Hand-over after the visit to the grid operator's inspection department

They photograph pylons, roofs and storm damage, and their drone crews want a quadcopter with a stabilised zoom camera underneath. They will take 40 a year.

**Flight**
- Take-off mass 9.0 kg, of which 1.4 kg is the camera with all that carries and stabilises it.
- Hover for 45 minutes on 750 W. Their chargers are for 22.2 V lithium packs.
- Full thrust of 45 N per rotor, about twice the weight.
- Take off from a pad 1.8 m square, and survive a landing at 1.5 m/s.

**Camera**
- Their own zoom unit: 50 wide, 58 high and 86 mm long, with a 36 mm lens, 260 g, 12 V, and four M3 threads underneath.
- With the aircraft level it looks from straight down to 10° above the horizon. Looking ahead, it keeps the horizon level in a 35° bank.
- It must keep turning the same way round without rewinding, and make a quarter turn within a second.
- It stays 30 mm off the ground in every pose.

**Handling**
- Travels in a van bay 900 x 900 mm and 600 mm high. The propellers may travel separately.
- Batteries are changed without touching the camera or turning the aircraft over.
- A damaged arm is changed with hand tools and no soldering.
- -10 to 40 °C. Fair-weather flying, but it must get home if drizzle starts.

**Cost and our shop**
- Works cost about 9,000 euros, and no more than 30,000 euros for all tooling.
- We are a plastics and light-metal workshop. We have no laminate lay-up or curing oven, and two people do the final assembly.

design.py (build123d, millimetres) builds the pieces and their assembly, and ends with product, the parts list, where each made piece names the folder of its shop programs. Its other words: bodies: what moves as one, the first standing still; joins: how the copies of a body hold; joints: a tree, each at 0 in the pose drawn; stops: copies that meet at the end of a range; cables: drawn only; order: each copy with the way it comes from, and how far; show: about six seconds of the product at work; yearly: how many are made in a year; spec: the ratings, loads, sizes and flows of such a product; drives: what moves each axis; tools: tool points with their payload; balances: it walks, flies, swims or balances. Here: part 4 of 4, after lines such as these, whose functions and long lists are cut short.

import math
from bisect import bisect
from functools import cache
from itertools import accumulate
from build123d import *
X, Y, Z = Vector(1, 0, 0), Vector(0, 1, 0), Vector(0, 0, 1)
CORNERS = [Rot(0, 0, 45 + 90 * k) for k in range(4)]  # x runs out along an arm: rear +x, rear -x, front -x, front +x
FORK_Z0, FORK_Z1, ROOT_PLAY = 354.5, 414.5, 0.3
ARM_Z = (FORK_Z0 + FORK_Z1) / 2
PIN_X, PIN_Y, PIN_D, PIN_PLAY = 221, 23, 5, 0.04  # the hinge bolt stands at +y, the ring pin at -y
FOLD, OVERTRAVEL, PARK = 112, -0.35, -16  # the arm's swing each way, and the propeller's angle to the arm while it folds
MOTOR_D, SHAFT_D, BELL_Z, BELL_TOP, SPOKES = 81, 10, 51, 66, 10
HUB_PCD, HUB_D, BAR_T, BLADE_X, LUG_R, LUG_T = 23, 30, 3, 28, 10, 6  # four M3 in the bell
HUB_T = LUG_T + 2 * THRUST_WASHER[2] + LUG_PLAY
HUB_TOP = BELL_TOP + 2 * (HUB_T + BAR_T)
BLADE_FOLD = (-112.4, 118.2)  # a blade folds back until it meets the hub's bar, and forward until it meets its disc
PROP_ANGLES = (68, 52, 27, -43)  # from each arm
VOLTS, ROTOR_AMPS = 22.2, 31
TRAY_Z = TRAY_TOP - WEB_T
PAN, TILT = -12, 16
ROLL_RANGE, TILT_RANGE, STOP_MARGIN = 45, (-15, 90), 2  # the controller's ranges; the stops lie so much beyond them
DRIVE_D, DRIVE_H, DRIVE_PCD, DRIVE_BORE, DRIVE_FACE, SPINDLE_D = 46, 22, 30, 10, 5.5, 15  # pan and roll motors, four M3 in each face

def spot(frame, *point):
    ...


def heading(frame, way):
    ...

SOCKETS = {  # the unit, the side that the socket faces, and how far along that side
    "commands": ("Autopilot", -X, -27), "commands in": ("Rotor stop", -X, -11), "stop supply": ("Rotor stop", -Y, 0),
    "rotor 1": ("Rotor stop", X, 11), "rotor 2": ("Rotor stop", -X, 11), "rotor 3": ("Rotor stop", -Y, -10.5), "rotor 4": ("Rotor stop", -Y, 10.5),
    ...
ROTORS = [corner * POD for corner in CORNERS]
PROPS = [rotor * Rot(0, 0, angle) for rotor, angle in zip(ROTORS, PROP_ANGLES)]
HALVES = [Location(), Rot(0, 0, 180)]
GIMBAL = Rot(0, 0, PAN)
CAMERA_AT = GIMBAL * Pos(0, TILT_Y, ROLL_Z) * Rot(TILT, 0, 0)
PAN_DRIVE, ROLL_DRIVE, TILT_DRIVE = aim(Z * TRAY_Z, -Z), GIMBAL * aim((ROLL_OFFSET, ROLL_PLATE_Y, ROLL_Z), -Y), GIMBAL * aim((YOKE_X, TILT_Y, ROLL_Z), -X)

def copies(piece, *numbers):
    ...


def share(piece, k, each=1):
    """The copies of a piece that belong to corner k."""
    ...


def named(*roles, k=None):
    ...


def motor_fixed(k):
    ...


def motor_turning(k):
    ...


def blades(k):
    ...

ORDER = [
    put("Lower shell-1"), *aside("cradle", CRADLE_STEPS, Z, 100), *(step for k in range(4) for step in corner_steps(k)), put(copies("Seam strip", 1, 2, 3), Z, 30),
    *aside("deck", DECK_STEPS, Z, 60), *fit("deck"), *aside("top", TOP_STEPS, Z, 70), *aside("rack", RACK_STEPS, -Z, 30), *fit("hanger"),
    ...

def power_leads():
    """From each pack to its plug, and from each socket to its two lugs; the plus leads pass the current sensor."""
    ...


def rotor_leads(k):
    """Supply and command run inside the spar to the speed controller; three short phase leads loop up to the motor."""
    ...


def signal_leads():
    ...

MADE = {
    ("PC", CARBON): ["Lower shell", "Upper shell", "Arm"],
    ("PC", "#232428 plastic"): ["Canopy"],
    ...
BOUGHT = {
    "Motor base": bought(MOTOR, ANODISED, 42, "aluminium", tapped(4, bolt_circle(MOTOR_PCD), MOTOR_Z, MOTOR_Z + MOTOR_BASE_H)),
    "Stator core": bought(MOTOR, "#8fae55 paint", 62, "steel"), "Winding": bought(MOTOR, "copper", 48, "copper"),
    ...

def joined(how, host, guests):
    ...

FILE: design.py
JOINS = [
    *joined("glue", "Lower shell-1", ["Upper shell-1", "Cradle-1", *copies("Seam strip", 1, 2, 3), *copies("Corner block", 1, 2, 3, 4)]),
    *joined("glue", "Upper shell-1", ["Hatch ring-1", "Cradle-1", *copies("Seam strip", 1, 2, 3), *copies("Corner block", 1, 2, 3, 4)]),
    *(join for k in range(4) for join in joined("glue", f"Arm-{k + 1}", share("Arm root", k) + share("Pod plate", k))),
    *(join for k in range(4) for join in joined("glue", f"Spar-{k + 1}", share("Arm root", k) + share("Spar collar", k) + share("Bulkhead", k))),
    *(join for n in (1, 2) for join in joined("glue", f"Pan side-{n}", ["Pan web-1", "Roll plate-1"]) + joined("glue", f"Yoke plate-{n}", ["Yoke back-1", "Tilt wall-1", "Idler wall-1"])),
    *joined("glue", "Housing motor side-1", [f"Housing {plate}-1" for plate in ("floor", "top", "front", "back")]), ["Lens bezel-1", "Housing front-1", "glue"],
    ["Camera lens-1", "Camera-1", "glue"],  # sold as one unit
    ["Gasket-1", "Upper shell-1", "glue"], *joined("glue", "Cradle-1", copies("Battery pad", 3, 4)), *([f"Pull loop-{n}", f"Battery-{n}", "glue"] for n in (1, 2)),
    *joined("glue", "Deck-1", [*copies("Battery pad", 1, 2), "Current sensor-1", "Receiver-1"]), *([f"Speed controller-{n}", f"Pod plate-{n}", "glue"] for n in (1, 2, 3, 4)),
    *(join for pad in copies("Autopilot pad", 1, 2, 3, 4) for join in joined("glue", pad, ["Shelf-1", "Autopilot-1"])),
    ["Rotor stop-1", "Autopilot-1", "glue"], ["GPS-1", "GPS plate-1", "glue"], ["Radio-1", "Radio shelf-1", "glue"], ["Transmitter-1", "Equipment box-1", "glue"],
    *joined("press", "Hatch ring-1", named("canopy inserts")), *joined("press", "Cradle-1", named("door insert", "divider inserts", "shelf inserts", "floor nuts")), *joined("press", "Deck-1", copies("Board standoff", 1, 2, 3, 4)),
    *(join for k in range(4) for join in joined("press", f"Corner block-{k + 1}", named("fork inserts", "deck inserts", k=k))),
    *([f"Rotor plug-{n}", f"Rotor socket-{n}", "press"] for n in (1, 2, 3, 4)), *([f"Battery plug-{n}", f"Battery socket-{n}", "press"] for n in (1, 2)),
    *([named(f"plug {name}")[0], f"{unit}-1", "press"] for name, (unit, _, _) in SOCKETS.items()), [named("plug camera")[0], "Camera-1", "press"],
    # Soldered with the board's other parts
    *joined("solder", "Power board-1", copies("Rotor socket", 1, 2, 3, 4) + copies("Board terminal", 1, 2, 3, 4)),
    # Straps, snaps, press fits and clamps
    *joined("tie", "Cradle-1", copies("Battery strap", 1, 2)), *joined("snap", "Canopy-1", copies("Whisker antenna", 1, 2)),
    *(join for k in range(4) for join in joined("press", f"Arm root-{k + 1}", named("bushes", k=k))),
    *([f"Foot-{n}", f"Leg-{n}", "press"] for n in (1, 2, 3, 4)), *joined("press", "Idler pin-1", ["Idler bearing inner-1", "Cable bush-1"]),
    *joined("clamp", "Rail-1", copies("Rail clamp", 1, 2, 6)), *joined("clamp", "Rail-2", copies("Rail clamp", 3, 4, 5, 7))]

BODIES = {
    "frame": ["Lower shell-1"],
    **{f"arm {k + 1}": [*share("Arm", k), *share("Arm root", k), *share("Bulkhead", k), *share("Pod plate", k), *share("Spar", k), *share("Spar collar", k),
                        *share("Hinge sleeve", k), *share("Speed controller", k), *motor_fixed(k), *named("motor", "sleeves", "bushes", k=k)] for k in range(4)},
    **{f"propeller {k + 1}": [*motor_turning(k), *share("Hub disc", k, 2), *share("Hub bar", k, 2), *named("hub", "blade", "blade nuts", "thrust washers", k=k)] for k in range(4)},
    **{f"blade {k + 1}{side}": [blade] for k in range(4) for side, blade in zip("ab", blades(k))},
    **{f"ring pin {k + 1}": share("Ring pin", k) for k in range(4)},
    "pan arm": ["Gimbal rotor-1", "Slip ring shaft-1", "Pan web-1", "Pan side-1", "Pan side-2", "Roll plate-1", "Gimbal stator-2", *named("pan spacers", "pan sides", "pan rotor", "roll stator")],
    "yoke": ["Gimbal rotor-2", "Yoke back-1", "Yoke plate-1", "Yoke plate-2", "Tilt wall-1", "Idler wall-1", "Tilt stator-1", "Idler seat-1", "Idler bearing outer-1",
             *named("yoke spacers", "yoke", "roll rotor", "tilt stator", "idler seat")],
    "camera": ["Tilt rotor-1", "Idler pin-1", "Cable bush-1", "Idler bearing inner-1", "Camera-1", "Camera lens-1", "Lens bezel-1", "Stop post-1", *copies("Housing spacer", 1, 2, 3, 4),
               *(f"Housing {plate}-1" for plate in ("motor side", "idler side", "top", "floor", "front", "back")), *named("housing", "tilt rotor", "idler pin", "camera", "stop post", "plug camera")]}


def hinge(name, on, moves, frame, at, axis, **more):
    return {"name": name, "type": "hinge", "on": on, "moves": moves, "at": list(spot(frame, *at)), "axis": list(heading(frame, axis)), **more}


def parked(k):
    following = (k + 1) % 4
    return {f"rotor {k + 1}": PARK - PROP_ANGLES[k], f"rotor {following + 1}": -PROP_ANGLES[following]}


def blade_hinges(k):
    """Each blade folds about the plain shank of its screw; the lock nut sets the friction on two PTFE washers, and the blade pulls itself straight as it spins."""
    return [hinge(f"blade {k + 1}{side}", f"propeller {k + 1}", f"blade {k + 1}{side}", PROPS[k] * half, (BLADE_X, 0, HUB_TOP - BAR_T - HUB_T / 2), Z * (-1) ** k,
                  range=list(BLADE_FOLD), holds_by=[disc, blade]) for side, half, blade, disc in zip("ab", HALVES, blades(k), named("thrust washers", k=k)[2:])]


ROLL_STOPS = [s * (ROLL_RANGE + STOP_MARGIN) for s in (-1, 1)]
TILT_STOPS = [end + s * STOP_MARGIN - TILT for s, end in zip((-1, 1), TILT_RANGE)]
JOINTS = [
    *({"name": f"lock {k + 1}", "type": "slide", "on": "frame", "moves": f"ring pin {k + 1}", "at": list(spot(CORNERS[k], PIN_X, -PIN_Y, FORK_Z1)), "axis": [0, 0, 1], "range": [0, 80], "loose": True} for k in range(4)),
    *(hinge(f"fold {k + 1}", "frame", f"arm {k + 1}", CORNERS[k], (PIN_X, PIN_Y, ARM_Z), Z, range=[OVERTRAVEL, FOLD], after=parked(k),
            holds_by=[f"Ring pin-{k + 1}", f"Arm root-{k + 1}"]) for k in range(4)),
    *(hinge(f"rotor {k + 1}", f"arm {k + 1}", f"propeller {k + 1}", ROTORS[k], (0, 0, BELL_Z), Z) for k in range(4)),
    *(joint for k in range(4) for joint in blade_hinges(k)),
    hinge("pan", "frame", "pan arm", GIMBAL, (0, 0, TRAY_Z - DRIVE_H / 2), Z),
    hinge("roll", "pan arm", "yoke", ROLL_DRIVE, (0, 0, DRIVE_H / 2), -Z, range=ROLL_STOPS),
    hinge("tilt", "yoke", "camera", CAMERA_AT, (0, 0, 0), X, range=TILT_STOPS)]


def flight(seconds, turns, **gimbal):
    return {"move": {**{f"rotor {k + 1}": 360 * turns * (-1) ** k for k in range(4)}, **gimbal}, "seconds": seconds, "steady": True}


product = {
    "name": "Xf quadcopter with camera gimbal",
    "yearly": 40,
    "pieces": {**{piece: {"folder": piece.lower().replace(" ", "_"), "material": material, "finish": finish} for (material, finish), pieces in MADE.items() for piece in pieces}, **BOUGHT},
    "bodies": BODIES,
    "joins": JOINS,
    "joints": JOINTS,
    "stops": [{"joint": f"fold {k + 1}", "at": at, "between": [f"{piece}-{k + 1}", f"Fork-{k + 1}"]} for k in range(4) for at, piece in ((OVERTRAVEL, "Arm root"), (FOLD, "Arm"))]
    + [{"joint": f"blade {k + 1}{side}", "at": at, "between": [blade, part]} for k in range(4) for side, blade in zip("ab", blades(k))
       for at, part in zip(BLADE_FOLD, (share("Hub bar", k, 2)[0], share("Hub disc", k, 2)[1]))]
    + [{"joint": "roll", "at": at, "between": ["Yoke plate-2", f"Pan side-{n}"]} for at, n in zip(ROLL_STOPS, (1, 2))]
    + [{"joint": "tilt", "at": at, "between": ["Stop post-1", f"Yoke plate-{n}"]} for at, n in zip(TILT_STOPS, (2, 1))],
    "drives": [
        *({"joint": f"rotor {k + 1}", "by": [f"Stator core-{k + 1}", f"Magnets-{k + 1}"], "rated": 1.0, "peak": 1.7, "speed": 3300 * 6, "brake": False} for k in range(4)),
        {"joint": "pan", "by": ["Gimbal stator-1", "Gimbal rotor-1"], "rated": 0.3, "peak": 0.5, "speed": 360, "brake": False},
        {"joint": "roll", "by": ["Gimbal stator-2", "Gimbal rotor-2"], "rated": 0.3, "peak": 0.5, "speed": 360, "brake": False},
        {"joint": "tilt", "by": ["Tilt stator-1", "Tilt rotor-1"], "rated": 0.2, "peak": 0.3, "speed": 360, "brake": False}],
    "tools": [{"on": "Tray-1", "at": [0, 0, TRAY_Z], "payload_kg": 1.4}],
    "balances": True,
    # 22.2 V, 130 A at most: two 16 Ah packs in parallel, XT90 plugs, 10 AWG leads with ring lugs, the plus leads through the current sensor, to the power board and a 90 A fuse for each pack.
    #   Each rotor motor: XT60 plug on the board, 14 AWG pair inside the spar to the 45 A speed controller in its pod (31 A at full thrust), three phase leads, joined on the bench. No encoders, no brakes.
    # 5 V, 2 A, twice: fused converters on the power board to the autopilot's two inputs (JST-XH, 2 ways). The autopilot feeds and reads the satellite receiver,
    #   control receiver, telemetry radio and current sensor, and commands the four speed controllers by one lead to the radio cut-off and a signal lead from there to each.
    #   It reads the packs' voltage from an 11 : 1 divider on the power board (JST-PH), and warns, returns and lands as it falls.
    # 12 V, 2 A: a fused converter on the power board (JST-XH, 3 ways) to the video transmitter (XT30).
    # 22.2 V, 5 A: a fused branch (JST-VH) to the gimbal controller (XT30), which drives the three motors (1.5 A peak each, on 3 A plugs) and gives the camera its 12 V.
    #   Each motor and each encoder has a plug of its own. The slip ring's 24 ways: roll and tilt phases 6, their encoders 6, the camera's supply 2, inertial sensor 2, video 2, zoom commands 2, spare 4.
    #   Leads through the spindles are threaded with their crimped contacts bare, and then clicked into their plugs; all others pass their holes made up.
    # Stop: the safety switch on the equipment box and the radio's stop command make the autopilot cut all four rotors; the radio cut-off, on a fused 22.2 V branch of its own (JST-PH, 2 ways),
    #   opens their command leads without the autopilot and keeps them open until the packs are unplugged; the XT90 plugs, which hang free behind the door, cut everything.
    # Heat: each speed controller gives its 5 W to the pod plate and to the air that the bell draws through it; 8 W in the body go to the deck, the shells and the door's slots.
    "cables": [*power_leads(), *(cable for k in range(4) for cable in rotor_leads(k)), *signal_leads()],
    "order": ORDER,
    "show": [flight(1.5, 3, pan=55, tilt=-20, roll=0), flight(1.5, 6, pan=-60, tilt=25, roll=25), flight(1.5, 9, pan=-150, tilt=70, roll=-25), flight(1.5, 12, pan=0, tilt=0, roll=0)],
    "spec": {"grams": 9000,
             "volts": VOLTS, "watts": 750, "run_hours": 0.75,
             "loads": [{"on": "Motor base-1", "newtons": 45, "way": [0, 0, 1]}]},  # one rotor at full thrust
}
